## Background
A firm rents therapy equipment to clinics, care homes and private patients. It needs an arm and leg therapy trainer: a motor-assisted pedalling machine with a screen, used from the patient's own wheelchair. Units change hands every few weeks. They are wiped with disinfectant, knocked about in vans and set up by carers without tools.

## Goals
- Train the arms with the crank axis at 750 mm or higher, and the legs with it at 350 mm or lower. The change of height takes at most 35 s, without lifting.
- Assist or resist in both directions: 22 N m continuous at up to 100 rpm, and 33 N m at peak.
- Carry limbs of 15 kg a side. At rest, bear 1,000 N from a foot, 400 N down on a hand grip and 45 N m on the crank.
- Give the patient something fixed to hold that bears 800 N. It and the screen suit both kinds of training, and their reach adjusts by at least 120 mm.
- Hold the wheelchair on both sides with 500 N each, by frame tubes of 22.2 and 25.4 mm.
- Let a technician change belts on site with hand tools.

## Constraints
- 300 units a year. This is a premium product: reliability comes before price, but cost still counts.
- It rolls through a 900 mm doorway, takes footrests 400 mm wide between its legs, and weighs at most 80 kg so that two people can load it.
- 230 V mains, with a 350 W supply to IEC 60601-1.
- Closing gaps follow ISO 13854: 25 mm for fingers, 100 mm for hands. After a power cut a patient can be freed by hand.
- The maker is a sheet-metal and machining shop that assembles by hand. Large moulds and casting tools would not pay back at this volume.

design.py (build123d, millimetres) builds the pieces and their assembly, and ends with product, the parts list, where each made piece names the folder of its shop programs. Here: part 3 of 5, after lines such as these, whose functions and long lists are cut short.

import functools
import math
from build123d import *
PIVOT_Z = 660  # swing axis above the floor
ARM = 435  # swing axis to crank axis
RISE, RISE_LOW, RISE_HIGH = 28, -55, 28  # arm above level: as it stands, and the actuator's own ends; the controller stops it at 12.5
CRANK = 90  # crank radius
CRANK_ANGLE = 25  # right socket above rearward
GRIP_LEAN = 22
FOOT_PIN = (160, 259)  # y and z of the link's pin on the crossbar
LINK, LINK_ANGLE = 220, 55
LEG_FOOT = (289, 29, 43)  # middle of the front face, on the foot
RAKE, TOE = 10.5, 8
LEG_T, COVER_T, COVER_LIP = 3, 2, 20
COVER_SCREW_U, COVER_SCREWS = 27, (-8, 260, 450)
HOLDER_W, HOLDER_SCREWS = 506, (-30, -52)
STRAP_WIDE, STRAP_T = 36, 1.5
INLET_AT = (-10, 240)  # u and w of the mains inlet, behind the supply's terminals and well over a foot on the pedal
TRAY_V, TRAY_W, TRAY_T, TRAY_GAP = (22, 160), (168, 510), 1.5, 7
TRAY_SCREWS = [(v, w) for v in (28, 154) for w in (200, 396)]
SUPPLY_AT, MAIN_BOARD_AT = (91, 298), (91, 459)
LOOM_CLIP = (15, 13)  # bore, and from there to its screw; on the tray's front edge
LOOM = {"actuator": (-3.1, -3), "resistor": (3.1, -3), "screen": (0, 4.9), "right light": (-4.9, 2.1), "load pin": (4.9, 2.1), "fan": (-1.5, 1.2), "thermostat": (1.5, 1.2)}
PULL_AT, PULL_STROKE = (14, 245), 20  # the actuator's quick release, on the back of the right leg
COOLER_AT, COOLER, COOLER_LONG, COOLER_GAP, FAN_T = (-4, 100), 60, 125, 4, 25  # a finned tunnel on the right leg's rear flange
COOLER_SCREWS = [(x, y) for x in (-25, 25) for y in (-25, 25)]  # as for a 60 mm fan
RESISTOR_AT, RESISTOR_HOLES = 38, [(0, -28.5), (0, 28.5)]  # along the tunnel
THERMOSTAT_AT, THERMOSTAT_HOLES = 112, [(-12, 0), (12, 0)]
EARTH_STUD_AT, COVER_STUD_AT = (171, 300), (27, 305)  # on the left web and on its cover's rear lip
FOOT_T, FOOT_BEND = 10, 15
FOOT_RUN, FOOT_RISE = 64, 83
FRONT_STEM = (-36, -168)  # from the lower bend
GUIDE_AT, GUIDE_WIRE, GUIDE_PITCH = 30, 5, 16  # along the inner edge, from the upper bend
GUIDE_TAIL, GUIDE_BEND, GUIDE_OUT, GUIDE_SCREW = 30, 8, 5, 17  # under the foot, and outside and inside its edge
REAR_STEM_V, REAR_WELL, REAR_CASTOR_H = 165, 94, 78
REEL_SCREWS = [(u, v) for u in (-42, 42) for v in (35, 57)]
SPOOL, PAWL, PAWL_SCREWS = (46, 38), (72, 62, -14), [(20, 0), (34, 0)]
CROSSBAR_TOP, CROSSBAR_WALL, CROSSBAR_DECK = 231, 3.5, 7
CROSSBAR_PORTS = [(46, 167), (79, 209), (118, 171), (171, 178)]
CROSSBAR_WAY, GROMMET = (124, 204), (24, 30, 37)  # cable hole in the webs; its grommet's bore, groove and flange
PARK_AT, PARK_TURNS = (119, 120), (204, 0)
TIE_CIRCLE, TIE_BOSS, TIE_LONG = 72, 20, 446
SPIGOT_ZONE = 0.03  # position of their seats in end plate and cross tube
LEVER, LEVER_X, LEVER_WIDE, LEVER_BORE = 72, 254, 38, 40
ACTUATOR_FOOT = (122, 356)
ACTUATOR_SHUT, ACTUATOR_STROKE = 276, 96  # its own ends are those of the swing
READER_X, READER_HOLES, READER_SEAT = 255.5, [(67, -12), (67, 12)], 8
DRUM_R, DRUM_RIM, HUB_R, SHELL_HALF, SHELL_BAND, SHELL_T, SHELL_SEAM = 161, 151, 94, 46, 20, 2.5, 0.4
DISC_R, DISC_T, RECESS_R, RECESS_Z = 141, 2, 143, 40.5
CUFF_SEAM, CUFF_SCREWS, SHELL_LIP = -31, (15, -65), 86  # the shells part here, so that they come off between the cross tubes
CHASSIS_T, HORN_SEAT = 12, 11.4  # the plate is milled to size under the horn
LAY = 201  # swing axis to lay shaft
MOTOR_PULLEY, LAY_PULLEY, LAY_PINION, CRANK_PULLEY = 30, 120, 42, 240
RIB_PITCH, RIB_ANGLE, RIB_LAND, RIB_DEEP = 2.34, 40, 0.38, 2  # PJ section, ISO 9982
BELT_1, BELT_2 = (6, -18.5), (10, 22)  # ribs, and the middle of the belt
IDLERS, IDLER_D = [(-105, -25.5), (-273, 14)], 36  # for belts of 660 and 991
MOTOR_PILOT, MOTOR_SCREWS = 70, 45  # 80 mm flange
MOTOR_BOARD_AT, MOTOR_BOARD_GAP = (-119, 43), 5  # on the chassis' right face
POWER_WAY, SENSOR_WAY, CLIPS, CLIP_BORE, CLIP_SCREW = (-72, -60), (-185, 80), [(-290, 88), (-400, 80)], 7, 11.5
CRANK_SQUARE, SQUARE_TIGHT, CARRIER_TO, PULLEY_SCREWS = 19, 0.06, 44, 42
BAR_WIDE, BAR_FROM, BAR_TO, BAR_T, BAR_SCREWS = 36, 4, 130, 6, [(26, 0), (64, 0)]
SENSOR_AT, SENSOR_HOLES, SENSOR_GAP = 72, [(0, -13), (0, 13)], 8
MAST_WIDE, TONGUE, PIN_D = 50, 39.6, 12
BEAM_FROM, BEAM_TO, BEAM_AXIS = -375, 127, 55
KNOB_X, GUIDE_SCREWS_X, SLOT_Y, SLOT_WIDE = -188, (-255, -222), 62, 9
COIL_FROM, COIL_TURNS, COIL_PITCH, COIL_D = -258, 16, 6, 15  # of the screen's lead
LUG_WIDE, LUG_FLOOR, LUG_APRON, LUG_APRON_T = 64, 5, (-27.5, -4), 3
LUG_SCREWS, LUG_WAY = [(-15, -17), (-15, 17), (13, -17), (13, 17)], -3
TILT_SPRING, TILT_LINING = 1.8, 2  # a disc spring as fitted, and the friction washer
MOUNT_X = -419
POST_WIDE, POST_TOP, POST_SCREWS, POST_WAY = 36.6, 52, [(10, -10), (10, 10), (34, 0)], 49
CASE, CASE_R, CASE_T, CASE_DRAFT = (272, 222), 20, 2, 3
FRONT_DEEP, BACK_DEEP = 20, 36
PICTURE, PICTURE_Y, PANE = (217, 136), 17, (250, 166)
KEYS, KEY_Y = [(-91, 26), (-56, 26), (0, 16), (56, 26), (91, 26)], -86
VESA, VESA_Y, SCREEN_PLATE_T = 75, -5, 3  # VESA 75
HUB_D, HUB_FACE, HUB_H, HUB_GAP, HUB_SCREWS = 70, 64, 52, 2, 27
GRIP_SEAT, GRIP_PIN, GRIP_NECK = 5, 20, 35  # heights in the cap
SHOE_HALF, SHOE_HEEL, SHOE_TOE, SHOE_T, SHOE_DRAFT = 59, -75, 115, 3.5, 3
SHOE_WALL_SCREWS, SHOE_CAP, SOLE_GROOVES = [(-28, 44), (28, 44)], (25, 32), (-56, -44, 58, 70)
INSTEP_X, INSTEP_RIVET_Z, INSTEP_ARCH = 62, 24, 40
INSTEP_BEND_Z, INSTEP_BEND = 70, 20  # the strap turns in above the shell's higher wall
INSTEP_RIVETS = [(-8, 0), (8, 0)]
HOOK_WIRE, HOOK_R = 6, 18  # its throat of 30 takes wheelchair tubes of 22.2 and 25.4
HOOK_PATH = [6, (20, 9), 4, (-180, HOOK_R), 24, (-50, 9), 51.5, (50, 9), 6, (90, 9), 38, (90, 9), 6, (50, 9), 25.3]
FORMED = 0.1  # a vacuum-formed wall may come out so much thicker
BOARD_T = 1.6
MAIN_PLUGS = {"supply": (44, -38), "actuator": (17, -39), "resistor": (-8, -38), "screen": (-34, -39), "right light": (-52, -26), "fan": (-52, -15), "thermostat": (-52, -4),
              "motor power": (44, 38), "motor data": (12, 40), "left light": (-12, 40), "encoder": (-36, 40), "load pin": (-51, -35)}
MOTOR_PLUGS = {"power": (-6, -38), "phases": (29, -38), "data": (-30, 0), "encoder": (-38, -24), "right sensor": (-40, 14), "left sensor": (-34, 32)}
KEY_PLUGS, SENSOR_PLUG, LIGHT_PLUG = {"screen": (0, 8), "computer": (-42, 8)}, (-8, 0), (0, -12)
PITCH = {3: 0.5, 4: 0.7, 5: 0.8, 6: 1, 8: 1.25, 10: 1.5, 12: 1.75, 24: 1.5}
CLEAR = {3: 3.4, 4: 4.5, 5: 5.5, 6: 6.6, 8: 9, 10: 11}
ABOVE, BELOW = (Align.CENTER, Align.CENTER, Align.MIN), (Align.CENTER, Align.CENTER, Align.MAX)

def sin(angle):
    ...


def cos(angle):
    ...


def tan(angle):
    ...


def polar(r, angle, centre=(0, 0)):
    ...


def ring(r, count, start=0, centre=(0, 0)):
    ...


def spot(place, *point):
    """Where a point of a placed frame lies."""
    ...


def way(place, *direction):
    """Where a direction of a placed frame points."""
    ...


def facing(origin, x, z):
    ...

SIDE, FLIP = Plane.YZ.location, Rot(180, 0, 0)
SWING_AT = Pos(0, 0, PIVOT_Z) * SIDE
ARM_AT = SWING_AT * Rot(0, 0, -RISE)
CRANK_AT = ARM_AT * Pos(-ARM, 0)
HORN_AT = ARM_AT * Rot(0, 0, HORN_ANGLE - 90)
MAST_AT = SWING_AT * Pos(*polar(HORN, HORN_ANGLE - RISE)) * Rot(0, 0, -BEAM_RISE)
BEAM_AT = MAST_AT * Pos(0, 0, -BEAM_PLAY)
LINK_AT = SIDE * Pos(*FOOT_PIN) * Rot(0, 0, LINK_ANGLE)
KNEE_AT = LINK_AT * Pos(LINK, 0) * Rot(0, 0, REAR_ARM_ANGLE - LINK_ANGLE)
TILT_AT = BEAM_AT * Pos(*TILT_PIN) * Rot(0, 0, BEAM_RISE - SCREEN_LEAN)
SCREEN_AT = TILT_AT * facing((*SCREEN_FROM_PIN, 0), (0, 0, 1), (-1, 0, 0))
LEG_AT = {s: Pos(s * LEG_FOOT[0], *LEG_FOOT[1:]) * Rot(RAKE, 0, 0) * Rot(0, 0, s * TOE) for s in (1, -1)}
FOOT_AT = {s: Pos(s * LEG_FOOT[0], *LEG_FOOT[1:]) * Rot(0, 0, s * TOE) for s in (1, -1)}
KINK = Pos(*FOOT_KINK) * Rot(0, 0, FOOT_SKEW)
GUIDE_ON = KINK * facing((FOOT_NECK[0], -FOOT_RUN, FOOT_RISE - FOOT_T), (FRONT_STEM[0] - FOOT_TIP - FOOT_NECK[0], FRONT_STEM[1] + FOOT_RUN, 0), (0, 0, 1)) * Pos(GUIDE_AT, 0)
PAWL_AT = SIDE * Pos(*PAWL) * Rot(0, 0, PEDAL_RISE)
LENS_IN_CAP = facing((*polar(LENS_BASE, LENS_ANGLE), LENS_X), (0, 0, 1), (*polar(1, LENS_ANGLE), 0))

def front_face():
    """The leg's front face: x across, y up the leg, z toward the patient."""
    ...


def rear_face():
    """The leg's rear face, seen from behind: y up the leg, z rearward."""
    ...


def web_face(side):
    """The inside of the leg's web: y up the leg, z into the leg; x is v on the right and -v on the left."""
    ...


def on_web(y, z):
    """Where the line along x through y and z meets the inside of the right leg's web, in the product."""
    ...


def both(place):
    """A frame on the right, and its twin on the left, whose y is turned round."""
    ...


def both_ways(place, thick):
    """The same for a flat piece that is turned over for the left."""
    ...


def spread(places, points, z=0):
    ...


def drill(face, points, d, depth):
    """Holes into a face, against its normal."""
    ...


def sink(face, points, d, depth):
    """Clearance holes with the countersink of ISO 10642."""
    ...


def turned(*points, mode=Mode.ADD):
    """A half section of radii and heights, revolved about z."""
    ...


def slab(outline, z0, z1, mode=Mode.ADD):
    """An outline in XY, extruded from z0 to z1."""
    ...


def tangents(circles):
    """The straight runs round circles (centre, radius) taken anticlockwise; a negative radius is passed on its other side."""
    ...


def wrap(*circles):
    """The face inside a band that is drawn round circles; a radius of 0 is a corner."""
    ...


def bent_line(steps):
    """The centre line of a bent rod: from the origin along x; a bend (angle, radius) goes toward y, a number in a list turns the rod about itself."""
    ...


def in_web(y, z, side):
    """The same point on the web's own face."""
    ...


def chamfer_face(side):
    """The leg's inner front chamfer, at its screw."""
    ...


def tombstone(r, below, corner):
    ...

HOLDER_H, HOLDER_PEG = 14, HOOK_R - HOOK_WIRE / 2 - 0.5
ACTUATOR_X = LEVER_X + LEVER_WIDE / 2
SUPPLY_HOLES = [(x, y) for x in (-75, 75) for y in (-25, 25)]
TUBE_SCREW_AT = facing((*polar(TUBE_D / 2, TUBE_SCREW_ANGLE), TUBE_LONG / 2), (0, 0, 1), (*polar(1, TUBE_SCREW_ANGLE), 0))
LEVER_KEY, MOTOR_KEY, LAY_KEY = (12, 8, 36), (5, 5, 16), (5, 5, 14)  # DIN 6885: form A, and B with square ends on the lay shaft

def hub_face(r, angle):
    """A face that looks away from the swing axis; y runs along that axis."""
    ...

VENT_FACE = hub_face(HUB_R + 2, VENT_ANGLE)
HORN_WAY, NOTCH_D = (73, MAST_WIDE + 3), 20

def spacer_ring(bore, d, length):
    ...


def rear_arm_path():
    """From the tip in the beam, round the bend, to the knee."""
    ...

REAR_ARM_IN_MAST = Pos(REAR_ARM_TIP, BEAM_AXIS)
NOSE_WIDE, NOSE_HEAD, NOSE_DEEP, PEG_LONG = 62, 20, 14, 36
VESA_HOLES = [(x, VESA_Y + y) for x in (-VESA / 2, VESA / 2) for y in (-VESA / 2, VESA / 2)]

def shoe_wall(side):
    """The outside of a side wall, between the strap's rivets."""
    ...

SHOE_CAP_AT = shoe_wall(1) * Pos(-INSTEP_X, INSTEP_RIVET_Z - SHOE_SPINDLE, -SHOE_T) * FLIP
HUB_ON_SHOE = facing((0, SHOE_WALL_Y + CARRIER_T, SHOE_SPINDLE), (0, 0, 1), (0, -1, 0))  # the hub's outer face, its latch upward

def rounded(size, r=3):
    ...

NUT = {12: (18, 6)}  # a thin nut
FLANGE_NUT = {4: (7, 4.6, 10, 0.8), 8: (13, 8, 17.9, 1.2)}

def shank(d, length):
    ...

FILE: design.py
def p_clip(bore, screw):
    """Its cable runs along y."""
    r = bore / 2 + 1.2
    with BuildPart() as clip:
        with BuildSketch(Plane.XZ):
            Rectangle(screw + 5, 2.4, align=Align.MIN)
            with Locations((0, r)):
                Circle(r)
                Circle(bore / 2, mode=Mode.SUBTRACT)
        extrude(amount=5, both=True)
        drill(Pos(0, 0, 2.4), [(screw, 0)], 4.4, 2.4)
    return clip.part


def make_grommet():
    bore, groove, flange = (d / 2 for d in GROMMET)
    with BuildPart() as grommet:
        turned((bore, 2), (flange, 2), (flange, 0), (groove, 0), (groove, -LEG_T), (groove + 1.2, -LEG_T), (groove - 1, -LEG_T - 3), (bore, -LEG_T - 3))
    return grommet.part


def make_blind_grommet():
    """A sunk cup that shuts a notch in the shells' seam."""
    r = NOTCH_D / 2
    with BuildPart() as grommet:
        turned((0, -7), (r - 2, -7), (r - 1.2, 0.6), (r + 1.2, 0.6), (r + 1.2, 0), (r, 0), (r, -3.2), (r + 1.2, -3.2), (r - 1, -8), (0, -8))
    return grommet.part


def hexagon(across, bore, high):
    with BuildSketch() as section:
        RegularPolygon(across / 2, 6, major_radius=False)
        Circle(bore / 2, mode=Mode.SUBTRACT)
    extrude(section.sketch, high)


@functools.cache
def nut(d):
    across, high = NUT[d]
    with BuildPart() as body:
        hexagon(across, d, high)
    return body.part


def flange_nut(d):
    across, high, flange, edge = FLANGE_NUT[d]
    with BuildPart() as body:
        hexagon(across, d, high)
        turned((d / 2, 0), (flange / 2, 0), (flange / 2, edge), (d / 2, 2.5 * edge))
    return body.part


def make_spindle_cap():
    """A flat plug in the foot shell's wall."""
    hole, head = (d / 2 for d in SHOE_CAP)
    with BuildPart() as cap:
        turned((0, 1.2), (head - 1, 1), (head, 0), (hole - 0.05, 0), (hole - 0.05, -SHOE_T - 0.1), (hole + 0.4, -SHOE_T - 0.1), (hole - 0.5, -5.5), (hole - 1.2, -5.5), (hole - 1.2, 0), (0, 0))
        with PolarLocations(hole, 6):
            Box(4, 7, 6, align=BELOW, mode=Mode.SUBTRACT)
    return cap.part


def make_hexagon_standoff():
    with BuildPart() as standoff:
        hexagon(5.5, 3, 20)
    return standoff.part


SHELL_POST = RECESS_Z - SHELL_T - CHASSIS_T / 2


def make_shell_post():
    with BuildPart() as post:
        hexagon(7, 4, SHELL_POST)
        turned((0, SHELL_POST - 10), (2.5, SHELL_POST - 10), (2.5, 0), (2, 0), *shank(4, 5))
    return post.part


def make_taper_washer():
    """DIN 435, 14%: takes up the leg's toe under a screw head."""
    with BuildPart() as washer:
        with BuildSketch(Plane.XZ):
            Polygon((-11, 0), (11, 0), *((x, -TAPER_WASHER - x * tan(TOE)) for x in (11, -11)), align=None)
        extrude(amount=11, both=True)
        drill(Location(), [(0, 0)], 9, 6)
    return washer.part


TAPER_WASHER = 3.05


def pin(d, z0, z1):
    with BuildPart() as body:
        turned((0, z0), (0.4 * d, z0), (d / 2, z0 + d / 10), (d / 2, z1 - d / 10), (0.4 * d, z1), (0, z1))
    return body.part


def make_clinch_nut():
    with BuildPart() as body:
        turned((2, -0.9), (2.7, -0.9), (2.7, 0), (3.95, 0), (3.95, 2), (2, 2))
    return body.part


def make_tray_standoff():
    """Blind, so that the web's outside stays smooth under its coat."""
    with BuildPart() as standoff:
        Cylinder(3.55, TRAY_GAP + LEG_T, align=BELOW)
        drill(Location(), [(0, 0)], 4, 7.5)
    return standoff.part


def make_rivet():
    with BuildPart() as rivet:
        turned((0, 2.4), (2, 1.8), (3.5, 0), (2, 0), (2, -6), (3.5, -6), (2, -7.8), (0, -8.4))
    return rivet.part


def race(bearing):
    return round(bearing[0] + 0.32 * (bearing[1] - bearing[0]), 1)


def inner_ring(bearing):
    return spacer_ring(bearing[0], race(bearing), bearing[2])


def outer_ring(bearing):
    r, inner, wide = bearing[1] / 2, race(bearing) / 2 + 0.25, bearing[2]
    with BuildPart() as body:
        turned((r - 3, 0), (r, 0), (r, wide), (r - 3, wide), (r - 3, wide - 0.3), (inner, wide - 0.3), (inner, 0.3), (r - 3, 0.3))
    return body.part


def circlip(groove, wide, lug, t):
    """DIN 471 on a shaft; with wide and lug negative, DIN 472 in a bore."""
    r = groove / 2
    with BuildPart() as clip:
        with BuildSketch():
            Circle(max(r, r + wide))
            Circle(min(r, r + wide), mode=Mode.SUBTRACT)
            with Locations((-abs(lug), -r - lug / 2 - lug / 20), (abs(lug), -r - lug / 2 - lug / 20)):
                Circle(abs(lug) * 0.3 if lug < 0 else abs(lug) / 2.4)
            Rectangle(abs(lug), groove, align=(Align.CENTER, Align.MAX), mode=Mode.SUBTRACT)
            Circle(r, mode=Mode.SUBTRACT if lug > 0 else Mode.INTERSECT)
        extrude(amount=t)
    return clip.part


def make_e_clip():
    with BuildPart() as clip:
        with BuildSketch():
            Circle(8)
            Circle(4, mode=Mode.SUBTRACT)
            Rectangle(10, 6.6, align=(Align.MIN, Align.CENTER), mode=Mode.SUBTRACT)
        extrude(amount=1)
    return clip.part


def clevis_pin(grip):
    with BuildPart() as body:
        turned((0, 3), (7, 3), (7, 0), (4.98, 0), (4.98, -grip - 0.2), (4, -grip - 0.2), (4, -grip - 1.25), (4.98, -grip - 1.25), (4.98, -grip - 2.7), (4.4, -grip - 3.3), (0, -grip - 3.3))
    return body.part


def make_load_pin():
    """The actuator's rear pin, with strain gauges and an amplifier; its flag lies against the gear case, which keeps it in line with the load."""
    with BuildPart() as body:
        add(clevis_pin(ACTUATOR_EYE))
        slab(tombstone(10, 17.8, 1), 0, 3)
        Cylinder(9, LOAD_PIN_HEAD, align=ABOVE)
    return body.part


def square_key(wide, high, length):
    """DIN 6885 B, along z, standing on x = 0."""
    with BuildPart() as key:
        Box(high, wide, length, align=(Align.MIN, Align.CENTER, Align.CENTER))
    return key.part


def parallel_key(wide, high, length):
    """DIN 6885 A, along z, standing on x = 0."""
    with BuildPart() as key:
        with BuildSketch(Plane.YZ):
            SlotOverall(length, wide, rotation=90)
        extrude(amount=high)
    return key.part


@functools.cache
def make_bush():
    with BuildPart() as bush:
        turned((6, 1), (10, 1), (10, 0), (7, 0), (7, -5.4), (6.8, -6), (6, -6))
    return bush.part


def make_disc_spring():
    """As fitted, pressed from 2.05; it stands on its inner edge."""
    with BuildPart() as spring:
        turned((6.1, 0), (12.5, TILT_SPRING - 1.5), (12.5, TILT_SPRING), (6.1, 1.5))
    return spring.part


# Bought units

FRONT_CASTOR_H, FRONT_WHEEL, FRONT_TRAIL = LEG_FOOT[2] + FOOT_RISE - FOOT_T, 50, 38
REAR_WHEEL, REAR_TRAIL, REAR_COVER = 30, 14, 23
FRONT_AXLE = Pos(FRONT_TRAIL, 0, FRONT_WHEEL - FRONT_CASTOR_H) * Rot(90, 0, 0)
REAR_AXLE = Pos(REAR_TRAIL, 0, REAR_WHEEL - REAR_CASTOR_H) * Rot(90, 0, 0)


def castor_stem(d, length, deep):
    with BuildPart() as stem:
        turned((0, length), (d / 2 - 1, length), (d / 2, length - 1), (d / 2, 0), (d, 0), (d, -3), (5, -3), (5, -deep), (0, -deep))
    return stem.part


def make_front_castor_housing():
    with BuildPart() as housing:
        turned((5.05, -3), (20, -3), (20, -70), (12, -84), (0, -84), (0, -40), (5.05, -40))
        with Locations(FRONT_AXLE):
            Cylinder(FRONT_WHEEL + 1.5, 70, mode=Mode.SUBTRACT)
            Cylinder(FRONT_WHEEL + 2, 20)
            Cylinder(5.05, 20, mode=Mode.SUBTRACT)
        with Locations((0, 0, 8 - FRONT_CASTOR_H)):
            Box(200, 40, 20, align=BELOW, mode=Mode.SUBTRACT)
        drill(Location(), [(0, 0)], 10.1, 40)
    return housing.part

def make_front_castor_wheels():
    r = FRONT_WHEEL
    half = [(5, 10.2), (12, 10.2), (12, 11), (r - 3, 11), (r, 15), (r, 26), (r - 4, 31), (r - 9, 31), (r - 9, 29), (0, 29)]
    with BuildPart() as wheels:
        turned(*half, *[(x, -z) for x, z in half[::-1]])
    return wheels.part


def make_wheel_cover():
    with BuildPart() as cover:
        turned((0, 29), (FRONT_WHEEL - 9, 29), (FRONT_WHEEL - 9, 31), (FRONT_WHEEL - 14, 32.5), (0, 33.5))
    return cover.part


def make_castor_pedal():
    with BuildPart() as pedal:
        with Locations(FRONT_AXLE * Rot(0, 0, 22) * Pos(FRONT_WHEEL + 8, 0)):
            Box(24, 6, 19)
        fillet(pedal.edges().filter_by(Axis.Y), 2)
        with Locations(FRONT_AXLE):
            Cylinder(FRONT_WHEEL + 2, 20, mode=Mode.SUBTRACT)
    return pedal.part


def make_rear_castor_fork():
    with BuildPart() as fork:
        with BuildSketch(Plane.XZ):
            add(wrap(((-17, -3), 0), ((REAR_TRAIL, REAR_WHEEL - REAR_CASTOR_H), 9), ((22, -3), 0)))
        extrude(amount=14, both=True)
        with Locations(REAR_AXLE):
            Cylinder(REAR_WHEEL + 2, 21, mode=Mode.SUBTRACT)
            Cylinder(4.05, 30, mode=Mode.SUBTRACT)
        drill(Location(), [(0, 0)], 10.1, 14)
    return fork.part


def make_rear_castor_wheel():
    half = [(REAR_WHEEL, 6), (REAR_WHEEL - 4, 10), (REAR_COVER, 10), (REAR_COVER, 9), (4, 9), (4, 14), (0, 14)]
    with BuildPart() as wheel:
        turned(*half, *[(x, -z) for x, z in half[::-1]])
    return wheel.part


ACTUATOR_EYE, ACTUATOR_MOTOR, ACTUATOR_RELEASE, LOAD_PIN_HEAD = 28, 46, (-60, 0), 18


def make_actuator_housing():
    """The rear pin lies along y; the rod points to +z."""
    with BuildPart() as housing:
        slab(wrap(((0, 0), 26), ((-ACTUATOR_MOTOR, 0), 26)), 18, 63)
        fillet(housing.edges().group_by(Axis.Z)[0] + housing.edges().group_by(Axis.Z)[-1], 2.5)
        with BuildSketch(Plane.XZ):
            add(wrap(((0, 0), 14), ((14, 19), 0), ((-14, 19), 0)))
            Circle(5, mode=Mode.SUBTRACT)
        extrude(amount=ACTUATOR_EYE / 2, both=True)
        with Locations((0, 0, -2)):
            Box(56, 6.2, 28, mode=Mode.SUBTRACT)
        with Locations((-41, 0, 13), (*ACTUATOR_RELEASE, 13)):
            Cylinder(5, 12)  # cable gland, and the socket for the quick release's Bowden cable
        turned((0, 62), (19, 62), (19, 234), (20.5, 234), (20.5, 248), (0, 248))
        drill(Pos(0, 0, 248), [(0, 0)], 25.3, 187)
    return housing.part


def make_actuator_motor():
    with BuildPart() as motor:
        with Locations((-ACTUATOR_MOTOR, 0, 63)):
            Cylinder(21, 92, align=ABOVE)
        fillet(motor.edges().group_by(Axis.Z)[-1], 3)
    return motor.part


def make_actuator_rod():
    with BuildPart() as rod_:
        turned((0, 63), (12.5, 63), (12.5, ACTUATOR_SHUT + 10), (10.5, ACTUATOR_SHUT + 12), (0, ACTUATOR_SHUT + 12))
        drill(Plane.XZ.offset(13).location, [(0, ACTUATOR_SHUT)], 10, 26)
    return rod_.part


PULL_LONG = 38


def make_pull_bush():
    """Panel end of the release's Bowden cable."""
    with BuildPart() as bush:
        turned((2.05, 3), (9, 3), (9, 0), (6, 0), (6, -12), (4.5, -12), (4.5, -PULL_LONG), (0, -PULL_LONG), (0, -PULL_STROKE - 11), (3.05, -PULL_STROKE - 11), (3.05, -8), (2.05, -8))
    return bush.part


def make_pull_knob():
    """While it is pulled the actuator's spindle runs free, and the arm is moved by hand."""
    with BuildPart() as knob:
        turned((0, 24), (12, 24), (14, 22), (14, 18), (6, 14), (6, 3), (2, 3), (2, -PULL_STROKE - 8), (3, -PULL_STROKE - 8), (3, -PULL_STROKE - 11), (0, -PULL_STROKE - 11))
    return knob.part


MOTOR_END, MOTOR_SHAFT_END = 160, -28.5  # the case also holds the brake


def make_motor_case():
    face = CHASSIS_T / 2
    with BuildPart() as case:
        with BuildSketch(Plane.XY.offset(face)) as square:
            Rectangle(80, 80)
            chamfer(square.vertices(), 5)
        extrude(amount=MOTOR_END - face - 22)
        turned((0, MOTOR_END - 23), (36, MOTOR_END - 23), (36, MOTOR_END - 2), (34, MOTOR_END), (0, MOTOR_END))  # encoder cover
        turned((0, face - 3), (MOTOR_PILOT / 2 - 0.02, face - 3), (MOTOR_PILOT / 2 - 0.02, face), (0, face))
        with Locations((-40, 0, MOTOR_END - 36)):
            Box(14, 38, 20, align=(Align.MAX, Align.CENTER, Align.CENTER))  # its power and encoder leads leave here
        drill(Pos(0, 0, face - 3) * FLIP, [(0, 0)], 17.1, 80)
        drill(Pos(0, 0, face) * FLIP, ring(MOTOR_SCREWS, 4, 45), 6, 12)
    return case.part


def make_motor_shaft():
    with BuildPart() as shaft:
        turned((0, MOTOR_SHAFT_END), (6.5, MOTOR_SHAFT_END), (7, MOTOR_SHAFT_END + 0.5), (7, -8), (8.5, -8), (8.5, 82), (0, 82))
        drill(Pos(0, 0, MOTOR_SHAFT_END) * FLIP, [(0, 0)], 4, 11)
        with BuildSketch(Plane.YZ.offset(4)):
            with Locations((0, BELT_1[1])):
                SlotOverall(MOTOR_KEY[2], MOTOR_KEY[0], rotation=90)
        extrude(amount=4, mode=Mode.SUBTRACT)
    return shaft.part


BELT_BACK = 1.8
BELT_RUNS = [[((0, 0), MOTOR_PULLEY / 2), ((-LAY, 0), LAY_PULLEY / 2), (IDLERS[0], -IDLER_D / 2 - BELT_BACK)],
             [((-LAY, 0), LAY_PINION / 2), (IDLERS[1], -IDLER_D / 2 - BELT_BACK), ((-ARM, 0), CRANK_PULLEY / 2)]]


def ribbed_belt(circles, belt):
    (ribs, middle), (start, _, out) = belt, tangents(circles)[0]
    root, deep = (RIB_PITCH - RIB_LAND) / 2 - 0.05, RIB_DEEP - 0.5
    tip = root - deep * tan(RIB_ANGLE / 2)
    teeth = [(x, middle + (k - (ribs - 1) / 2) * RIB_PITCH + z) for k in range(ribs) for x, z in ((0, -root), (-deep, -tip), (-deep, tip), (0, root))]
    low, high = (middle + k * ribs * RIB_PITCH / 2 for k in (-1, 1))
    with BuildPart() as band:
        with BuildSketch(Plane((*start, 0), (*polar(1, out), 0), (*polar(1, out - 90), 0))):
            Polygon((0, low), *teeth, (0, high), (BELT_BACK, high), (BELT_BACK, low), align=None)
        sweep(path=wrap(*circles).outer_wire())
    return band.part


def belt_length(circles):
    return round(wrap(*circles).outer_wire().length)


def make_knob():
    with BuildPart() as knob:
        turned((0, -18), (3.2, -18), (4, -17.2), (4, 0), (12, 0), (13, 20), (29, 28), (31, 32), (31, 39), (27, 43), (0, 46))
        with Locations((0, 0, 20)), PolarLocations(39, 10):
            Cylinder(10, 30, align=ABOVE, mode=Mode.SUBTRACT)
    return knob.part


def make_supply():
    """Its terminals lie at +x."""
    with BuildPart() as supply:
        Box(215, 115, 1.5, align=ABOVE)
        with Locations((-8.5, 0)):
            Box(198, 115, 30, align=ABOVE)
        with Locations((98, -11.75)):
            Box(15, 87, 17, align=ABOVE)
            with GridLocations(0, 9.5, 1, 10):
                Box(15, 1.5, 25, align=ABOVE)
        with BuildSketch(Plane.XY.offset(30)):
            with Locations((-69.5, 0)):
                for r in (30, 23, 16):
                    Circle(r)
                    Circle(r - 4, mode=Mode.SUBTRACT)
            with Locations((26, 0)), GridLocations(0, 12, 1, 8):
                Rectangle(100, 4)
        extrude(amount=-1, mode=Mode.SUBTRACT)
        drill(FLIP, SUPPLY_HOLES, 4, 4)
    return supply.part


def make_inlet():
    with BuildPart() as inlet:
        slab(wrap(((20, 0), 5), ((13.5, 23.75), 2), ((-13.5, 23.75), 2), ((-20, 0), 5), ((-13.5, -23.75), 2), ((13.5, -23.75), 2)), 0, 3)
        slab(rounded((27.1, 47.1), 2.3), -24, 0)
        with BuildSketch(Plane.XY.offset(3)):
            with Locations((0, -13.5)):
                Polygon((-12.3, -8.3), (12.3, -8.3), (12.3, 3.3), (7.3, 8.3), (-7.3, 8.3), (-12.3, 3.3), align=None)
        extrude(amount=-16.5, mode=Mode.SUBTRACT)
        with Locations((-7, -15.5), (7, -15.5), (0, -11.5)):
            Box(2, 4, 15, align=BELOW)
            with Locations((0, 0, -24)):
                Box(0.8, 4.8, 8, align=BELOW)
        with Locations((0, 14, 3)):
            Box(17.6, 12.6, 2.5, align=ABOVE)  # rocker
        sink(Pos(0, 0, 3), [(-20, 0), (20, 0)], 3, 3)
    return inlet.part


def fan_frame(thick):
    with BuildPart() as frame:
        slab(rounded((COOLER, COOLER), 4), 0, thick)
        drill(Pos(0, 0, thick), [(0, 0)], COOLER - 3, thick)
        drill(Pos(0, 0, thick), COOLER_SCREWS, CLEAR[4], thick)
    return frame.part


def make_fan_frame():
    """It blows toward -z."""
    with BuildPart() as frame:
        add(fan_frame(FAN_T))
        turned((0, 0), (15.5, 0), (15.5, 3), (4, 3), (4, 18), (0, 18))
        with PolarLocations(22, 3):
            Box(15, 3, 3, align=ABOVE)
    return frame.part


def make_fan_rotor():
    with BuildPart() as rotor:
        turned((4.05, 3.5), (15.5, 3.5), (15.5, FAN_T - 1), (0, FAN_T - 1), (0, 18.05), (4.05, 18.05))
        with Locations((0, 0, 14)), PolarLocations(20, 7):
            Box(14, 16, 1.2, rotation=(45, 0, 0))
    return rotor.part


def sink_top(z):
    return facing((0, COOLER / 2, z), (1, 0, 0), (0, 1, 0))


SINK_THREADS = [*[(4, Pos(*p) * FLIP, 10) for p in COOLER_SCREWS], *[(4, sink_top(RESISTOR_AT) * Pos(*p), 7.5) for p in RESISTOR_HOLES], *[(3, sink_top(THERMOSTAT_AT) * Pos(*p), 7) for p in THERMOSTAT_HOLES]]


def make_heat_sink():
    with BuildPart() as body:
        with BuildSketch():
            Rectangle(COOLER, COOLER)
            with GridLocations(6, 0, 9, 1):
                Rectangle(4.8, 42, mode=Mode.SUBTRACT)
        extrude(amount=COOLER_LONG)
        for size, place, deep in SINK_THREADS:
            drill(place, [(0, 0)], size, deep)
    return body.part


def make_resistor():
    with BuildPart() as resistor:
        Box(58, 65, 4, align=ABOVE)
        Box(58, 47, 25, align=ABOVE)
        drill(Pos(0, 0, 4), RESISTOR_HOLES, CLEAR[4], 4)
    return resistor.part


def make_thermostat():
    with BuildPart() as thermostat:
        slab(wrap((THERMOSTAT_HOLES[0], 4), ((0, 0), 10), (THERMOSTAT_HOLES[1], 4), ((0, 0), 10)), 0, 0.7)
        Cylinder(7.5, 11, align=ABOVE)
        with Locations((-4, 0), (4, 0)):
            Box(0.8, 6.3, 20, align=ABOVE)
        drill(Pos(0, 0, 0.7), THERMOSTAT_HOLES, CLEAR[3], 0.7)
    return thermostat.part


def make_ring_terminal():
    with BuildPart() as terminal:
        slab(wrap(((0, 0), 4), ((0, 10), 2)), 0, 0.8)
        with Locations((0, 15, 2.5)):
            Box(5, 10, 5)
        drill(Pos(0, 0, 1), [(0, 0)], 4.3, 1)
    return terminal.part


def make_encoder_ring():
    with BuildPart() as body:
        turned((LEVER_BORE / 2, 0), (40.5, 0), (40.5, 10), (28, 10), (28, 18), (LEVER_BORE / 2, 18))
        drill(facing((28, 0, 14), (0, 1, 0), (1, 0, 0)), [(0, 0)], 4, 9)
    return body.part


def make_encoder_reader():
    with BuildPart() as reader:
        with Locations((41, 0)):
            Box(32, 35, 10, align=(Align.MIN, Align.CENTER, Align.MIN))
        drill(Pos(0, 0, 10), READER_HOLES, CLEAR[3], 10)
    return reader.part


def make_display():
    """Touch panel with its computer behind it."""
    floor = CASE_T - BACK_DEEP
    with BuildPart() as display:
        with Locations((0, PICTURE_Y, -CASE_T - 0.05)):
            Box(PICTURE[0] + 18, PICTURE[1] + 18, 8, align=BELOW)
        with Locations((0, VESA_Y + 10, floor)):
            Box(150, 114, 25, align=ABOVE)
        drill(Pos(0, 0, floor) * FLIP, [(x, -y) for x, y in VESA_HOLES], 4, 9)
    return display.part


KEY_BOARD_Z = CASE_T - BACK_DEEP + 20


def key_switch(d):
    """A short-travel key with its cap, standing on the key board."""
    high = -KEY_BOARD_Z - BOARD_T
    with BuildPart() as key:
        Box(10, 10, high - 5, align=ABOVE)
        turned((0, high - 5), (d / 2, high - 5), (d / 2, high + 0.5), (d / 2 - 1.5, high + 1.2), (0, high + 1.5))
    return key.part


def make_reel():
    """Locking reel for the chair strap, standing on the foot."""
    with BuildPart() as reel:
        with BuildSketch(Plane.YZ):
            add(wrap(((16, 0), 0), ((76, 0), 0), (PAWL[:2], 9), (SPOOL, 30)))
        extrude(amount=27, both=True)
        with Locations((0, SPOOL[0], 3)):
            Box(STRAP_WIDE + 4, 80, 80, align=ABOVE, mode=Mode.SUBTRACT)
        with Locations(Pos(0, *SPOOL) * Rot(0, 90, 0)):
            Cylinder(10, STRAP_WIDE + 6)
        with Locations((-37, SPOOL[0]), (37, SPOOL[0])):
            Box(22, 36, 8, align=ABOVE)
        drill(Pos(0, 0, 8), REEL_SCREWS, 6, 8)
        drill(SIDE * Pos(0, 0, 27), [PAWL[:2]], 8.1, 54)
    return reel.part


def make_reel_pawl():
    """The reel's own spring keeps it in the spool's ratchet, which lets the strap in but not out."""
    with BuildPart() as pawl:
        slab(wrap(((0, 0), 7), (PAWL_SCREWS[1], 7)), -5, 0)
        with Locations((0, 0, -PAWL[2])):
            Cylinder(4, 54)
        drill(Location(), PAWL_SCREWS, 4, 5)
    return pawl.part


HOOK_LINE = bent_line(HOOK_PATH).edges()
HOOK_AT = Pos(0, HOLDER_W - 0.5, HOLDER_H + HOOK_WIRE / 2) * Rot(0, 0, 90 - HOOK_PATH[1][0]) * Pos(-HOOK_LINE[3].arc_center)
HOOK_BAR = spot(HOOK_AT, HOOK_LINE[10] @ 0.5)


def make_strap():
    """Webbing from the reel up the leg, sewn round the hook's bar."""
    half, bar, low = STRAP_T / 2, (HOOK_BAR.Y, HOOK_BAR.Z), (3.5, 3.4)
    coil = tuple(spot(front_face().inverse() * LEG_AT[1].inverse() * FOOT_AT[1], 0, *SPOOL))[1:]
    along = lambda share: (bar[0] + (low[0] - bar[0]) * share, bar[1] + (low[1] - bar[1]) * share)
    with BuildPart() as strap:
        with BuildSketch(Plane.YZ):
            add(wrap((bar, HOOK_WIRE / 2 + STRAP_T), (along(0.05), STRAP_T)))
            add(wrap((along(0.05), STRAP_T - 0.1), (along(0.17), STRAP_T - 0.1)))
            add(wrap((along(0.16), half), (low, half)))
            add(wrap((low, half - 0.05), ((3, -14), half - 0.05)))
            add(wrap(((3, -14), half - 0.1), (polar(19, 140, coil), half - 0.1)))
            with Locations(coil):
                Circle(21)
                Circle(10.6, mode=Mode.SUBTRACT)
            add(wrap((bar, HOOK_WIRE / 2 + 0.02), (along(0.04), 0)), mode=Mode.SUBTRACT)
        extrude(amount=STRAP_WIDE / 2, both=True)
        drill(Pos(0, 0, 10), [(0, 40)], 8, 10)  # eyelet
    return strap.part


def make_instep_strap():
    """A ratchet strap over the foot, riveted to the shell's walls."""
    wall = lambda z, out: SHOE_HALF + z * tan(SHOE_DRAFT) + out
    bend = lambda out: ((-wall(INSTEP_BEND_Z, -INSTEP_BEND), INSTEP_BEND_Z), (INSTEP_BEND + out) * cos(SHOE_DRAFT))
    arch = lambda out: wrap(((-wall(10, out), 10), 0), ((wall(10, out), 10), 0), ((0, INSTEP_ARCH), wall(INSTEP_ARCH, out) * cos(SHOE_DRAFT)), bend(out))
    with BuildPart() as strap:
        with BuildSketch(Plane.YZ.offset(INSTEP_X)):
            add(arch(2.5))
            add(arch(0), mode=Mode.SUBTRACT)
            with Locations((0, INSTEP_ARCH)), PolarLocations(wall(INSTEP_ARCH, 6), 1, 40):
                RectangleRounded(9, 30, 3)  # buckle
        extrude(amount=18, both=True)
        with Locations(Pos(INSTEP_X, 0, INSTEP_ARCH) * Rot(-50, 0, 0) * Pos(0, 0, wall(INSTEP_ARCH, 10))):
            Cylinder(6, 2.5, align=ABOVE)  # its release button
        for side in (1, -1):
            drill(shoe_wall(side) * Pos(0, 0, 3), INSTEP_RIVETS, 4.2, 4)
    return strap.part


# Places

SIDES = (1, -1)
LEGS, FEET = [LEG_AT[s] for s in SIDES], [FOOT_AT[s] for s in SIDES]
FRONTS, REARS = [leg * front_face() for leg in LEGS], [leg * rear_face() for leg in LEGS]
DECK = FOOT_AT[1] * KINK * Pos(0, 0, FOOT_RISE)
BUMPERS = both(DECK * Pos(*FRONT_STEM))
FRONT_CASTORS = [Pos(place.position) * Pos(0, 0, -FOOT_T) * Rot(0, 0, turn) for place, turn in zip(BUMPERS, (58, 8))]
REAR_CASTORS = [Pos(spot(foot, 0, REAR_STEM_V, REAR_CASTOR_H - LEG_FOOT[2])) * Rot(0, 0, 90) for foot in FEET]
TRAY_AT = LEG_AT[-1] * web_face(-1) * Pos(0, 0, TRAY_GAP)
SUPPLY_ON = TRAY_AT * Pos(-SUPPLY_AT[0], SUPPLY_AT[1], TRAY_T) * Rot(0, 0, -90)
MAIN_BOARD_ON = TRAY_AT * Pos(-MAIN_BOARD_AT[0], MAIN_BOARD_AT[1], 8)
INLET_ON = REARS[1] * Pos(*INLET_AT)
PULL_ON = REARS[0] * Pos(*PULL_AT)
TRAY_FIXINGS = spread([TRAY_AT], [(-v, w) for v, w in TRAY_SCREWS], TRAY_T)
LOOM_CLIPS = [fixing * Pos(LOOM_CLIP[1], 0) * Rot(0, 0, 180) for fixing in TRAY_FIXINGS[:2]]
COOLER_ON = REARS[0] * Pos(*COOLER_AT, -LEG_T - COOLER_GAP) * Rot(0, 180, 0)
FAN_ON, RESISTOR_ON, THERMOSTAT_ON = COOLER_ON * Pos(0, 0, COOLER_LONG), COOLER_ON * sink_top(RESISTOR_AT), COOLER_ON * sink_top(THERMOSTAT_AT)
PAWLS = [foot * PAWL_AT for foot in FEET]
GUIDES = both_ways(FOOT_AT[1] * GUIDE_ON * facing((GUIDE_PITCH / 2, GUIDE_TAIL + GUIDE_BEND - GUIDE_OUT, -GUIDE_WIRE / 2), (0, -1, 0), (-1, 0, 0)), GUIDE_PITCH)
GUIDE_CLAMPS = both(FOOT_AT[1] * GUIDE_ON * Pos(0, GUIDE_SCREW, -GUIDE_WIRE) * FLIP)
EARTH_ON = LEG_AT[-1] * web_face(-1) * Pos(-EARTH_STUD_AT[0], EARTH_STUD_AT[1])
COVER_EARTH_ON = REARS[1] * Pos(*COVER_STUD_AT, -LEG_T - COVER_T) * Rot(0, 180, 0)
EARTH_NUT_TOP = 0.8 + FLANGE_NUT[4][1]
TERMINALS = [EARTH_ON * Rot(0, 0, 175), EARTH_ON * Pos(0, 0, EARTH_NUT_TOP) * Rot(0, 0, 195), EARTH_ON * Pos(0, 0, EARTH_NUT_TOP + 0.8), COVER_EARTH_ON]
GROMMETS = [LEG_AT[s] * web_face(s) * Pos(*in_web(*CROSSBAR_WAY, s)) for s in SIDES]
COVER_FIXINGS = [rear * Pos(-s * COVER_SCREW_U, w) for s, rear in zip(SIDES, REARS) for w in COVER_SCREWS]
PORTS = [place for k in (0, 1) for port in CROSSBAR_PORTS for place in [both(facing(on_web(*port) + Vector(TAPER_WASHER, 0, 0), (0, cos(RAKE), sin(RAKE)), (1, 0, 0)))[k]]]
SWINGS, ARMS = [SWING_AT, SWING_AT * FLIP], [ARM_AT, ARM_AT * FLIP]
LENSES = both(SWING_AT * LENS_IN_CAP)
LAY_AT = ARM_AT * Pos(-LAY, 0)
IDLERS_AT = [ARM_AT * Pos(*IDLERS[0]) * FLIP, ARM_AT * Pos(*IDLERS[1])]
CARRIERS = [CRANK_AT * Rot(0, 0, RISE + CRANK_ANGLE), CRANK_AT * Rot(0, 0, RISE + CRANK_ANGLE + 180) * FLIP]
SENSORS = [arm * Pos(-ARM - SENSOR_AT, 0, CHASSIS_T / 2) for arm in ARMS]
MOTOR_BOARD_ON = ARM_AT * Pos(*MOTOR_BOARD_AT, CHASSIS_T / 2 + MOTOR_BOARD_GAP)
CLIPS_AT = [ARM_AT * facing((*point, -CHASSIS_T / 2), (0, 1, 0), (0, 0, -1)) for point in CLIPS]
CUFF_FIXINGS = [ARM_AT * hub_face(HUB_R + FORMED, angle) for angle in CUFF_SCREWS]
LEVER_PIN = ARM_AT * Pos(LEVER, 0, ACTUATOR_X)
ACTUATOR_PIN = SIDE * Pos(*ACTUATOR_FOOT, ACTUATOR_X)
ACTUATOR_REACH = LEVER_PIN.position - ACTUATOR_PIN.position
ACTUATOR_AT = facing(ACTUATOR_PIN.position, ACTUATOR_REACH.cross(Vector(1, 0, 0)), ACTUATOR_REACH)
LOAD_PIN_AT = facing(spot(ACTUATOR_PIN, 0, 0, ACTUATOR_EYE / 2), way(ACTUATOR_AT, -1, 0, 0), (1, 0, 0))
CRANK_SOCKETS = [carrier * Pos(CRANK, 0, CARRIER_TO + DISC_T + BAR_T) for carrier in CARRIERS]
PARK_SOCKETS = [Pos(s * PARK_AT[0], PARK_AT[1], CROSSBAR_TOP) * Rot(0, 0, turn) for s, turn in zip(SIDES, PARK_TURNS)]
MOUNT_SOCKETS = [BEAM_AT * Pos(MOUNT_X, SLOT_Y) * side * Pos(0, 0, NOSE_HEAD / 2) for side in (Location(), FLIP)]
HUBS = [CRANK_SOCKETS[0] * Rot(0, 0, 180 + GRIP_LEAN - CRANK_ANGLE), CRANK_SOCKETS[1] * Rot(0, 0, CRANK_ANGLE - GRIP_LEAN), *PARK_SOCKETS, *[socket * Rot(0, 0, 180) for socket in MOUNT_SOCKETS]]
HUBS = [hub * Pos(0, 0, HUB_GAP) for hub in HUBS]
HUB_FACES = [hub * Pos(0, 0, HUB_H) for hub in HUBS]
GRIP_FACES = HUB_FACES[:2] + HUB_FACES[4:]  # on the cranks and on the handle mount
GRIPS = [face * facing((0, 0, GRIP_SEAT), (0, 0, 1), (s, 0, 0)) for s, face in zip(2 * SIDES, GRIP_FACES)]
FOOT_CARRIERS = [face * HUB_ON_SHOE.inverse() for face in HUB_FACES[2:4]]
SHOES = [FOOT_CARRIERS[0], FOOT_CARRIERS[1] * Rot(0, 0, 180)]
SHOE_CAPS = [carrier * SHOE_CAP_AT for carrier in FOOT_CARRIERS]
PIN_ENDS = [hinge * Pos(0, 0, -wide / 2) * FLIP for hinge, wide in ((MAST_AT, MAST_WIDE), (TILT_AT, MAST_WIDE), (LINK_AT, LUG_WIDE))]
KNOB_AT = BEAM_AT * Pos(KNOB_X, SLOT_Y, MAST_WIDE / 2)
KEY_BOARD_ON = SCREEN_AT * Pos(0, KEY_Y, KEY_BOARD_Z)
KEYS_AT = [KEY_BOARD_ON * Pos(x, 0, BOARD_T) for x, _ in KEYS]
POST_FOOT = TILT_AT * facing((0, POST_TOP + SCREEN_PLATE_T, 0), (1, 0, 0), (0, 1, 0))
LUG_AT = SIDE * Pos(*FOOT_PIN)
LUG_FLOOR_AT = LUG_AT * facing((0, CROSSBAR_TOP + LUG_FLOOR - FOOT_PIN[1], 0), (1, 0, 0), (0, 1, 0))
ENDS = (Location(), FLIP)


def each(places, piece, *moves):
    """A copy at each place, after each of the moves."""
    return [place * move * piece for place in places for move in moves or [Location()]]


def up(z):
    return Pos(0, 0, z)


def at(points, z=0):
    return [Pos(*point, z) for point in points]


# Words for the product

RIGHT, LEFT, UP, DOWN = Vector(1, 0, 0), Vector(-1, 0, 0), Vector(0, 0, 1), Vector(0, 0, -1)
OUT, HAND, BOTH_LEGS = (RIGHT, LEFT), ("Right", "Left"), "Right leg frame, Left leg frame"
ACCESSORIES = ("right grip", "left grip", "right foot shell", "left foot shell", "right handle", "left handle")
PARKED_SWING = ([-42, 10], [-20, 20])


def xyz(vector):
    return [round(v, 3) for v in Vector(vector)]


def normal(place):
    return way(place, 0, 0, 1)


def copies(text, k=0):
    """Names from a list: "Nut x4" is the k-th set of four nuts, "Nut" the k-th nut, "Nut-2" and "@group" themselves."""
    names = []
    for item in text.split(", "):
        name, _, count = item.partition(" x")
        count = int(count or 1)
        names += [item] if item[0] == "@" or "-" in item else [f"{name}-{k * count + i + 1}" for i in range(count)]
    return names


def put(text, k=0, source=None, travel=60, **words):
    return {"put": copies(text, k), **({"from": xyz(source), "travel": travel} if source is not None else {}), **words}


def group(name, steps):
    return {"group": name, "steps": steps}


def made(names, material, finish, **words):
    return {name: {"folder": name.lower().replace(" ", "_"), "material": material, "finish": finish, **words} for name in names.split(", ")}


def bought(names, what, finish=None, **words):
    return {name: {"bought": what, **({"finish": finish} if finish else {}), **words} for name in names.split(", ")}


def thread(d, place, length, male=False, **words):
    """From a face, against its normal."""
    return {"male": male, "d": d, "pitch": PITCH[d], "from": xyz(place.position), "to": xyz(spot(place, 0, 0, -length)), **words}


def spigot_seats(z):
    """Size and position of the four seats round the tie rods."""
    return [{"at": xyz(Vector(*centre, z)), "size": "H7", "position": SPIGOT_ZONE} for centre in ring(TIE_CIRCLE, 4, 45)]


def joint(name, on, moves, place, kind="hinge", axis=None, **words):
    return {"name": name, "type": kind, "on": on, "moves": moves, "at": xyz(place.position), "axis": xyz(normal(place) if axis is None else axis), **words}


def joined(how, *pairs):
    """Each pair is two lists of copies, joined one by one; a single copy takes all of the other list."""
    joins = []
    for first, second in pairs:
        first, second = copies(first), copies(second)
        joins += [[a, second[i * len(second) // len(first)], how] for i, a in enumerate(first)]
    return joins


def cable(d, finish, *runs):
    """Each run is a body, a frame and points in that frame."""
    stops = [(body, spot(frame, *point)) for body, frame, *points in runs for point in points]
    steps = [(b[1] - a[1]).normalized() for a, b in zip(stops, stops[1:])]
    ways = [steps[0], *((a + b).normalized() for a, b in zip(steps, steps[1:])), steps[-1]]
    return {"d": d, "finish": finish, "through": [[body, xyz(point), xyz(heading)] for (body, point), heading in zip(stops, ways)]}

def cables():
    world, black, grey, earth = Location(), "black rubber", "grey rubber", "green and yellow rubber"
    plug = lambda body, frame, point, rise: (body, frame, (*point, BOARD_T), (*point, rise))
    main = lambda name, rise: plug("frame", MAIN_BOARD_ON, MAIN_PLUGS[name], rise)
    driver = lambda name: plug("arm", MOTOR_BOARD_ON, MOTOR_PLUGS[name], 10)
    edge = lambda name: ("arm", MOTOR_BOARD_ON * Pos(*MOTOR_PLUGS[name], BOARD_T + 2.5), (0, -6), (0, -26))
    back = lambda run: (*run[:2], *run[:1:-1])
    terminal = lambda k, rise: ("frame", SUPPLY_ON, (98, 9.5 * k - 49.75, rise), (98, 9.5 * k - 49.75, 17))
    tab = lambda x, y: ("frame", INLET_ON, (x, y, -32), (x, y, -38))
    eye = lambda k: ("frame", TERMINALS[k], (0, 20, 2.5), (0, 30, 4))
    through = lambda way, dx, dy, side: [(way[0] + dx, way[1] + dy, side * z) for z in (-8, 8)]

    def across(name, far=True):
        """From the main board down the tray's front edge in the clips, under the mains guard, through the grommet, and along the crossbar under the sockets."""
        (a, b), clip = LOOM[name], (LOOM_CLIP[1] - TRAY_SCREWS[0][0], TRAY_T + 1.2 + LOOM_CLIP[0] / 2)
        y, z, start = CROSSBAR_WAY[0] + b, CROSSBAR_WAY[1] - a, MAIN_PLUGS[name][0] - MAIN_BOARD_AT[0]
        clipped = [(clip[0] + a, w + dw, clip[1] + b) for _, w in TRAY_SCREWS[1::-1] for dw in (12, 0, -12)]
        inside = [(-228, y, z), (-208, y, z), (-150, y, z - 12), (-70, y, z - 12), *[(150, y, z - 12), (205, y, z), (228, y, z)] * far]
        return [main(name, 24), ("frame", TRAY_AT, (start + 14, 456 + a, 50 + b), (-40, 454 + a, 44 + b), (a - 18, 432, 20 + b), *clipped, (0.7 * a - 30, 160 - 0.7 * a, 20 + b), (-80, 143 - a, 32 + b), (-106 - 0.7 * b, 140 - a, 24 + 0.7 * b)), ("frame", world, *inside)]

    def into_arm(name, y, dy):
        """Round the left stub's end and through its bore, where the lead twists with the arm; then through the chassis, clear of the belt."""
        return [main(name, 24), ("frame", world, (-312, y, 590), (-324, y, 636), (-298, y, PIVOT_Z)),
                ("arm", ARM_AT, (y, 0, -210), (y, 0, -180), (y - 36, dy - 14, -76), (-68, dy - 36, -36), *through(POWER_WAY, 0, dy, 1))]

    def to_sensor(name, dy):
        """Through the chassis, and along its left face in the clips."""
        clips = [(x + dx, y + dy, -10.7) for x, y in CLIPS for dx in (8, -8)]
        return [driver(name), ("arm", ARM_AT, (-170, 74 + dy, 26), *through(SENSOR_WAY, 0, dy, -1), (-200, 85 + dy, -17), *clips, (-450, 72 + dy, -13))]

    sensor = lambda s: ("arm", ARM_AT, (-530, 36, s * 14), (-538, 12, s * 16), (-529, 0, s * 17), (SENSOR_PLUG[0] - ARM - SENSOR_AT, 0, s * (CHASSIS_T / 2 + SENSOR_GAP + BOARD_T + 1.5)))
    light = lambda k: ("frame", LENSES[k], (LIGHT_PLUG[0], LIGHT_PLUG[1], -16), (LIGHT_PLUG[0], LIGHT_PLUG[1], -BOARD_T))
    mast = bent_line(rear_arm_path()).edges()
    coil = [(COIL_FROM + COIL_PITCH * k / 4, *polar(COIL_D / 2, 90 * k, (BEAM_AXIS, -5))) for k in range(4 * COIL_TURNS, -1, -1)]
    key = lambda name: (*KEY_PLUGS[name], 0)
    return [
        cable(2.5, "brown rubber", tab(-7, -15.5), ("frame", TRAY_AT, (-152, 216, 36), (-144, 205, 36)), terminal(0, 28)),
        cable(2.5, "blue rubber", tab(7, -15.5), ("frame", TRAY_AT, (-146, 219, 43), (-134, 205, 39)), terminal(1, 28)),
        cable(2.5, earth, tab(0, -11.5), ("frame", TRAY_AT, (-156, 236, 31), (-164, 254, 12)), back(eye(0))),
        cable(2.5, earth, eye(1), ("frame", TRAY_AT, (-156, 262, 18), (-150, 252, 37), (-130, 230, 40), (-123, 207, 38)), terminal(2, 28)),
        cable(2.5, earth, eye(2), ("frame", TRAY_AT, (-166, 372, 14), (-170, 388, 44), (-182, 368, 68)), back(eye(3))),
        *[cable(3.5, finish, back(terminal(k, 32)), ("frame", TRAY_AT, (x, 225, 44), (x, 400, 44)), back(plug("frame", MAIN_BOARD_ON, (MAIN_PLUGS["supply"][0] + dx, MAIN_PLUGS["supply"][1]), 20)))
          for finish, k, x, dx in (("red rubber", 8, -48, 3), (black, 5, -56, -3))],
        cable(7.5, black, *into_arm("motor power", -4, 3), ("arm", ARM_AT, (-84, -59, 28), (-108, -58, 28), (-123, -42, 19)), back(edge("power"))),
        cable(4.5, grey, *into_arm("motor data", 5, -4), ("arm", ARM_AT, (-90, -69, 22), (-132, -56, 28), (-147, 20, 32)), back(driver("data"))),
        cable(7.5, black, edge("phases"), ("arm", ARM_AT, (-84, -40, 22), (-68, -40, 38), (-56, -22, 56), (-48, -10, MOTOR_END - 46))),
        cable(5, grey, driver("encoder"), ("arm", ARM_AT, (-140, 12, 33), (-90, 8, 33), (-64, 8, 42), (-51, 10, 60), (-48, 10, MOTOR_END - 46))),
        cable(3, grey, *to_sensor("right sensor", 1.6), ("arm", ARM_AT, (-486, 74, -10), (-500, 70, 0), (-512, 58, 11)), sensor(1)),
        cable(3, grey, *to_sensor("left sensor", -1.6), ("arm", ARM_AT, (-500, 56, -14)), sensor(-1)),
        cable(4, grey, main("encoder", 20), ("frame", world, (-268, 58, 590), (-READER_X - 5, 57, 625), (-READER_X - 5, 57, PIVOT_Z - 17.5))),
        cable(4, grey, main("left light", 20), ("frame", world, (-290, 40, 590), (-292, 40, 670), (-282, 34, 706)), light(1)),
        cable(4, grey, *across("right light"), ("frame", world, (256, 114, 230), (298, 102, 250), (308, 92, 330), (310, 66, 460), (312, 40, 560), (312, 10, 650), (308, 0, 700), (294, 4, 722)), light(0)),
        cable(6, black, *across("actuator"), ("frame", world, (250, 110, 240), (260, 96, 305)), ("actuator", ACTUATOR_AT, (-41, 2, -10), (-41, 0, 7))),
        cable(4, grey, *across("load pin"), ("frame", world, (258, 124, 222), (300, 122, 246), (312, 126, 300)), ("actuator", LOAD_PIN_AT, (0, 26, LOAD_PIN_HEAD - 4), (0, 9, LOAD_PIN_HEAD - 6))),
        cable(5, black, ("frame", PULL_ON, (0, 0, -PULL_LONG), (0, 0, -PULL_LONG - 24)), ("actuator", ACTUATOR_AT * Pos(*ACTUATOR_RELEASE), (22, 20, -28), (3, 4, -12), (0, 0, 7))),
        cable(6, "red silicone rubber", *across("resistor"), ("frame", RESISTOR_ON, (-12, -44, 14), (0, -23.5, 16))),
        cable(3, black, *across("fan"), ("frame", FAN_ON, (-34, 50, -30), (-20, 44, 6), (-14, COOLER / 2, 12))),
        cable(3, "red silicone rubber", *across("thermostat"), ("frame", THERMOSTAT_ON, (-30, 26, 20), (-12, 8, 36), (0, 0, 20))),
        cable(5, black, *across("screen", False), ("frame", world, (-22, 150, 198), *((0, FOOT_PIN[0] + LUG_WAY, z) for z in (214, 226, 236))),
              ("rear arm", LINK_AT, (-10, 8), (4, 12), (60, 8), (LINK - 60, 4)), ("rear arm", KNEE_AT, (0, 4), (40, 2)),
              ("rear arm", MAST_AT * REAR_ARM_IN_MAST, *(mast[1] @ (k / 4) for k in range(4, 0, -1))), ("rear arm", MAST_AT, *((x, BEAM_AXIS + 12.4) for x in (110, 60, -60, -135)), *coil),
              ("screen", TILT_AT, *((POST_WAY, y) for y in (-4, 8, POST_TOP - 10, POST_TOP + 6))), ("screen", KEY_BOARD_ON, (0, -20, -10.5), (0, -2, -11), key("screen"))),
        cable(4, grey, ("screen", KEY_BOARD_ON, key("computer"), (KEY_PLUGS["computer"][0], 14, -10), (KEY_PLUGS["computer"][0], 34, -12))),
    ]


def leg_steps(k):
    out, ahead, behind = way(LEGS[k], SIDES[k], 0, 0), normal(FRONTS[k]), normal(REARS[k])
    welded = [put(f"{HAND[k]} foot-1"), put(f"{HAND[k]} leg frame-1", k, UP), put("Castor shelf", k, out, 150), put("Top plate", k, UP), put(("Head plate-1", "Left head plate-1")[k], k, UP)]
    right = [put("Actuator lug-1", k, out, 120), put("Cord hook-1", k, behind), put("Cord hook screw x2", 0, behind),
             put("Pull bush, Pull knob", 0, behind), put("Pull nut", 0, path=[xyz(-behind * (PULL_LONG + 5)), xyz(UP * 80), xyz(out * 120)])]
    into = normal(TRAY_AT)
    left = [put("Tray standoff x4, Earth stud-1", 0, -into, 30), *[put(piece, 0, into) for piece in ("Earth terminal-1", "Stud nut-1", "Earth terminal-2", "Earth terminal-3", "Stud nut-2")]]
    return [*welded, *(right, left)[k], put("Grommet", k, normal(GROMMETS[k]), 20), put("Leg screw", k, normal(LEGS[k] * chamfer_face(SIDES[k])), 20),
            put("Rear castor stem, Rear castor fork, Rear castor wheel, Rear castor cover x2", k, DOWN, 120),
            put("Front castor stem, Front castor housing, Front castor pedal, Front castor wheels, Front castor cover x2", k, DOWN),
            put("Castor nut", k, UP), put("Bumper", k, UP), put("Bumper screw x2", k, DOWN, 20), put("Strap guide", k, way(GUIDES[k], 1, 0, 0)), put("Guide washer", k, DOWN, 20), put("Guide clamp screw", k, DOWN, 20),
            put("Strap reel, Reel pawl", k, out, 120), put("Reel screw x4", k, DOWN), put("Release pedal", k, way(PAWLS[k], 1, 0, 0), 140), put("Pedal screw x2", k, path=[xyz(normal(PAWLS[k]) * 12), xyz(UP * 20), xyz(out * 120)]), put("Strap bezel", k, path=[xyz(ahead * 5), xyz(way(FEET[k], 0, -20, 0))]),
            put("Hook holder", k, ahead), put("Holder screw x2", k, ahead), put("Chair hook", k, path=[xyz(way(FRONTS[k], *move)) for move in ((0, 20, 0), (*polar(85, 40), 0), (0, 0, 30))]), put("Chair strap", k, in_place="threaded")]


def tray_steps():
    into = normal(TRAY_AT)
    return [put("Tray"), put("Board standoff x4, Guard nut x2", 0, -into, 20), put("Power supply", 0, into), put("Supply screw x4", 0, -into), put("Main board", 0, into), put("Main board screw x4", 0, into)]


def cooler_steps():
    top = normal(RESISTOR_ON)
    return [put("Heat sink, Fan frame, Fan rotor"), put("Braking resistor, Thermostat", 0, top), put("Resistor screw x2, Thermostat screw x2", 0, top), put("Sink spacer", 0, normal(REARS[0]))]


def idler_steps(k):
    out = normal(IDLERS_AT[k])
    return [put("Idler roller", k), put("Idler bearing outer, Idler bearing inner", 2 * k, -out), put("Idler bearing outer, Idler bearing inner", 2 * k + 1, out), put("Idler stud", k, -out), put("Idler circlip", k, out, 20)]


def stub_steps(k):
    return [put("End plate", k), put("Stub axle", k, OUT[k]), put("Stub screw x6", k, -OUT[k])]


def arm_steps():
    rearward = way(ARM_AT, 1, 0, 0)
    steps = [put("Chassis"), put("Motor case, Motor shaft", 0, RIGHT), put("Motor screw x4", 0, LEFT), put("Motor key", 0, rearward, 8), put("Motor pulley", 0, LEFT)]
    for part, screws in (("Lay", 3), ("Crank", 4)):
        rings = f"{part} bearing outer, {part} bearing inner"
        steps += [put(f"{part} hub", 0, LEFT), put(f"{part} hub screw x{screws}", 0, LEFT), put(rings, 0, RIGHT), put(f"{part} spacer", 0, LEFT), put(rings, 1, LEFT), put(f"{part} shaft", 0, RIGHT, 90)]
    steps += [put("Lay key", 0, rearward, 8), put("Lay pulley", 0, LEFT), put("Pulley washer, Lay washer", 0, LEFT), put("Pulley end screw, Lay end screw", 0, LEFT)]
    for k, out in enumerate(OUT):
        steps += [put("Sensor sleeve x2", k, out), put("Sensor board", k, out), put("Sensor screw x2", k, out),
                  group(f"idler {k + 1}", idler_steps(k)), put(f"@idler {k + 1}", k, -out), put("Idler washer", k, out), put("Idler screw", k, out)]
    steps += [group("right crank", [put("Crank pulley"), put("Magnet", 0, LEFT), put("Carrier", 0, RIGHT), put("Crank pulley screw x6", 0, LEFT)]), put("@right crank", 0, RIGHT),
              group("left crank", [put("Left carrier"), put("Magnet", 1, RIGHT)]), put("@left crank", 0, LEFT),
              put("Motor belt, Crank belt", in_place="wound"),  # endless: they are laid over the pulleys with the idlers slid back
              put("Horn", 0, way(HORN_AT, 0, 1, 0)), put("Horn screw x2", 0, RIGHT), put("Tie rod x4", 0, RIGHT, 260),
              put("Cable bush, Power bush", 0, RIGHT), put("Cable clip x2", 0, LEFT), put("Clip screw x2", 0, LEFT),
              put("Motor board sleeve x4", 0, RIGHT), put("Motor board", 0, RIGHT), put("Motor board screw x4", 0, RIGHT)]
    for k, out in enumerate(OUT):
        steps += [put("Crank washer", k, out), put("Crank screw", k, out), put("Bush", k, out), put("Tube spacer x4", k, out, 230), put("Shell post x3", k, out),
                  put("Cross tube", k, out, 200), put("Tube screw", k, normal(ARM_AT * TUBE_SCREW_AT), 20), put("Dowel sleeve x4", k, out), group(f"stub {k + 1}", stub_steps(k)), put(f"@stub {k + 1}", k, out), put("Tie nut x4", k, out, 90)]
    return steps


def skin_steps():
    """What is taken off again to reach belts and boards: it goes on with the arm hung between the legs."""
    ahead = way(ARM_AT, -1, 0, 0)
    steps = []
    for k, out in enumerate(OUT):
        steps += [put(f"{HAND[k]} shell-1", path=[xyz(ahead * 14), xyz(out * 60), xyz(ahead * 100)]), put("Shell screw x3", k, out), put(f"{HAND[k]} cuff-1", k, -ahead, 200),
                  put("Crank disc", k, out), put("Crank bar", k, out), put("Bar screw x2", k, out)]
    steps += [put("Cuff washer", 0, normal(CUFF_FIXINGS[0])), put("Cuff saddle", 0, normal(ARM_AT * VENT_FACE), 20)]
    return steps + [*[put("Cuff screw", k, normal(place), 120) for k, place in enumerate(CUFF_FIXINGS)], put("Blind grommet", 0, ahead, 20)]


def pin_steps(pin, k):
    return [put(pin, k, RIGHT, 80), put("Pin washer", k, LEFT), put("Pin screw", k, LEFT)]
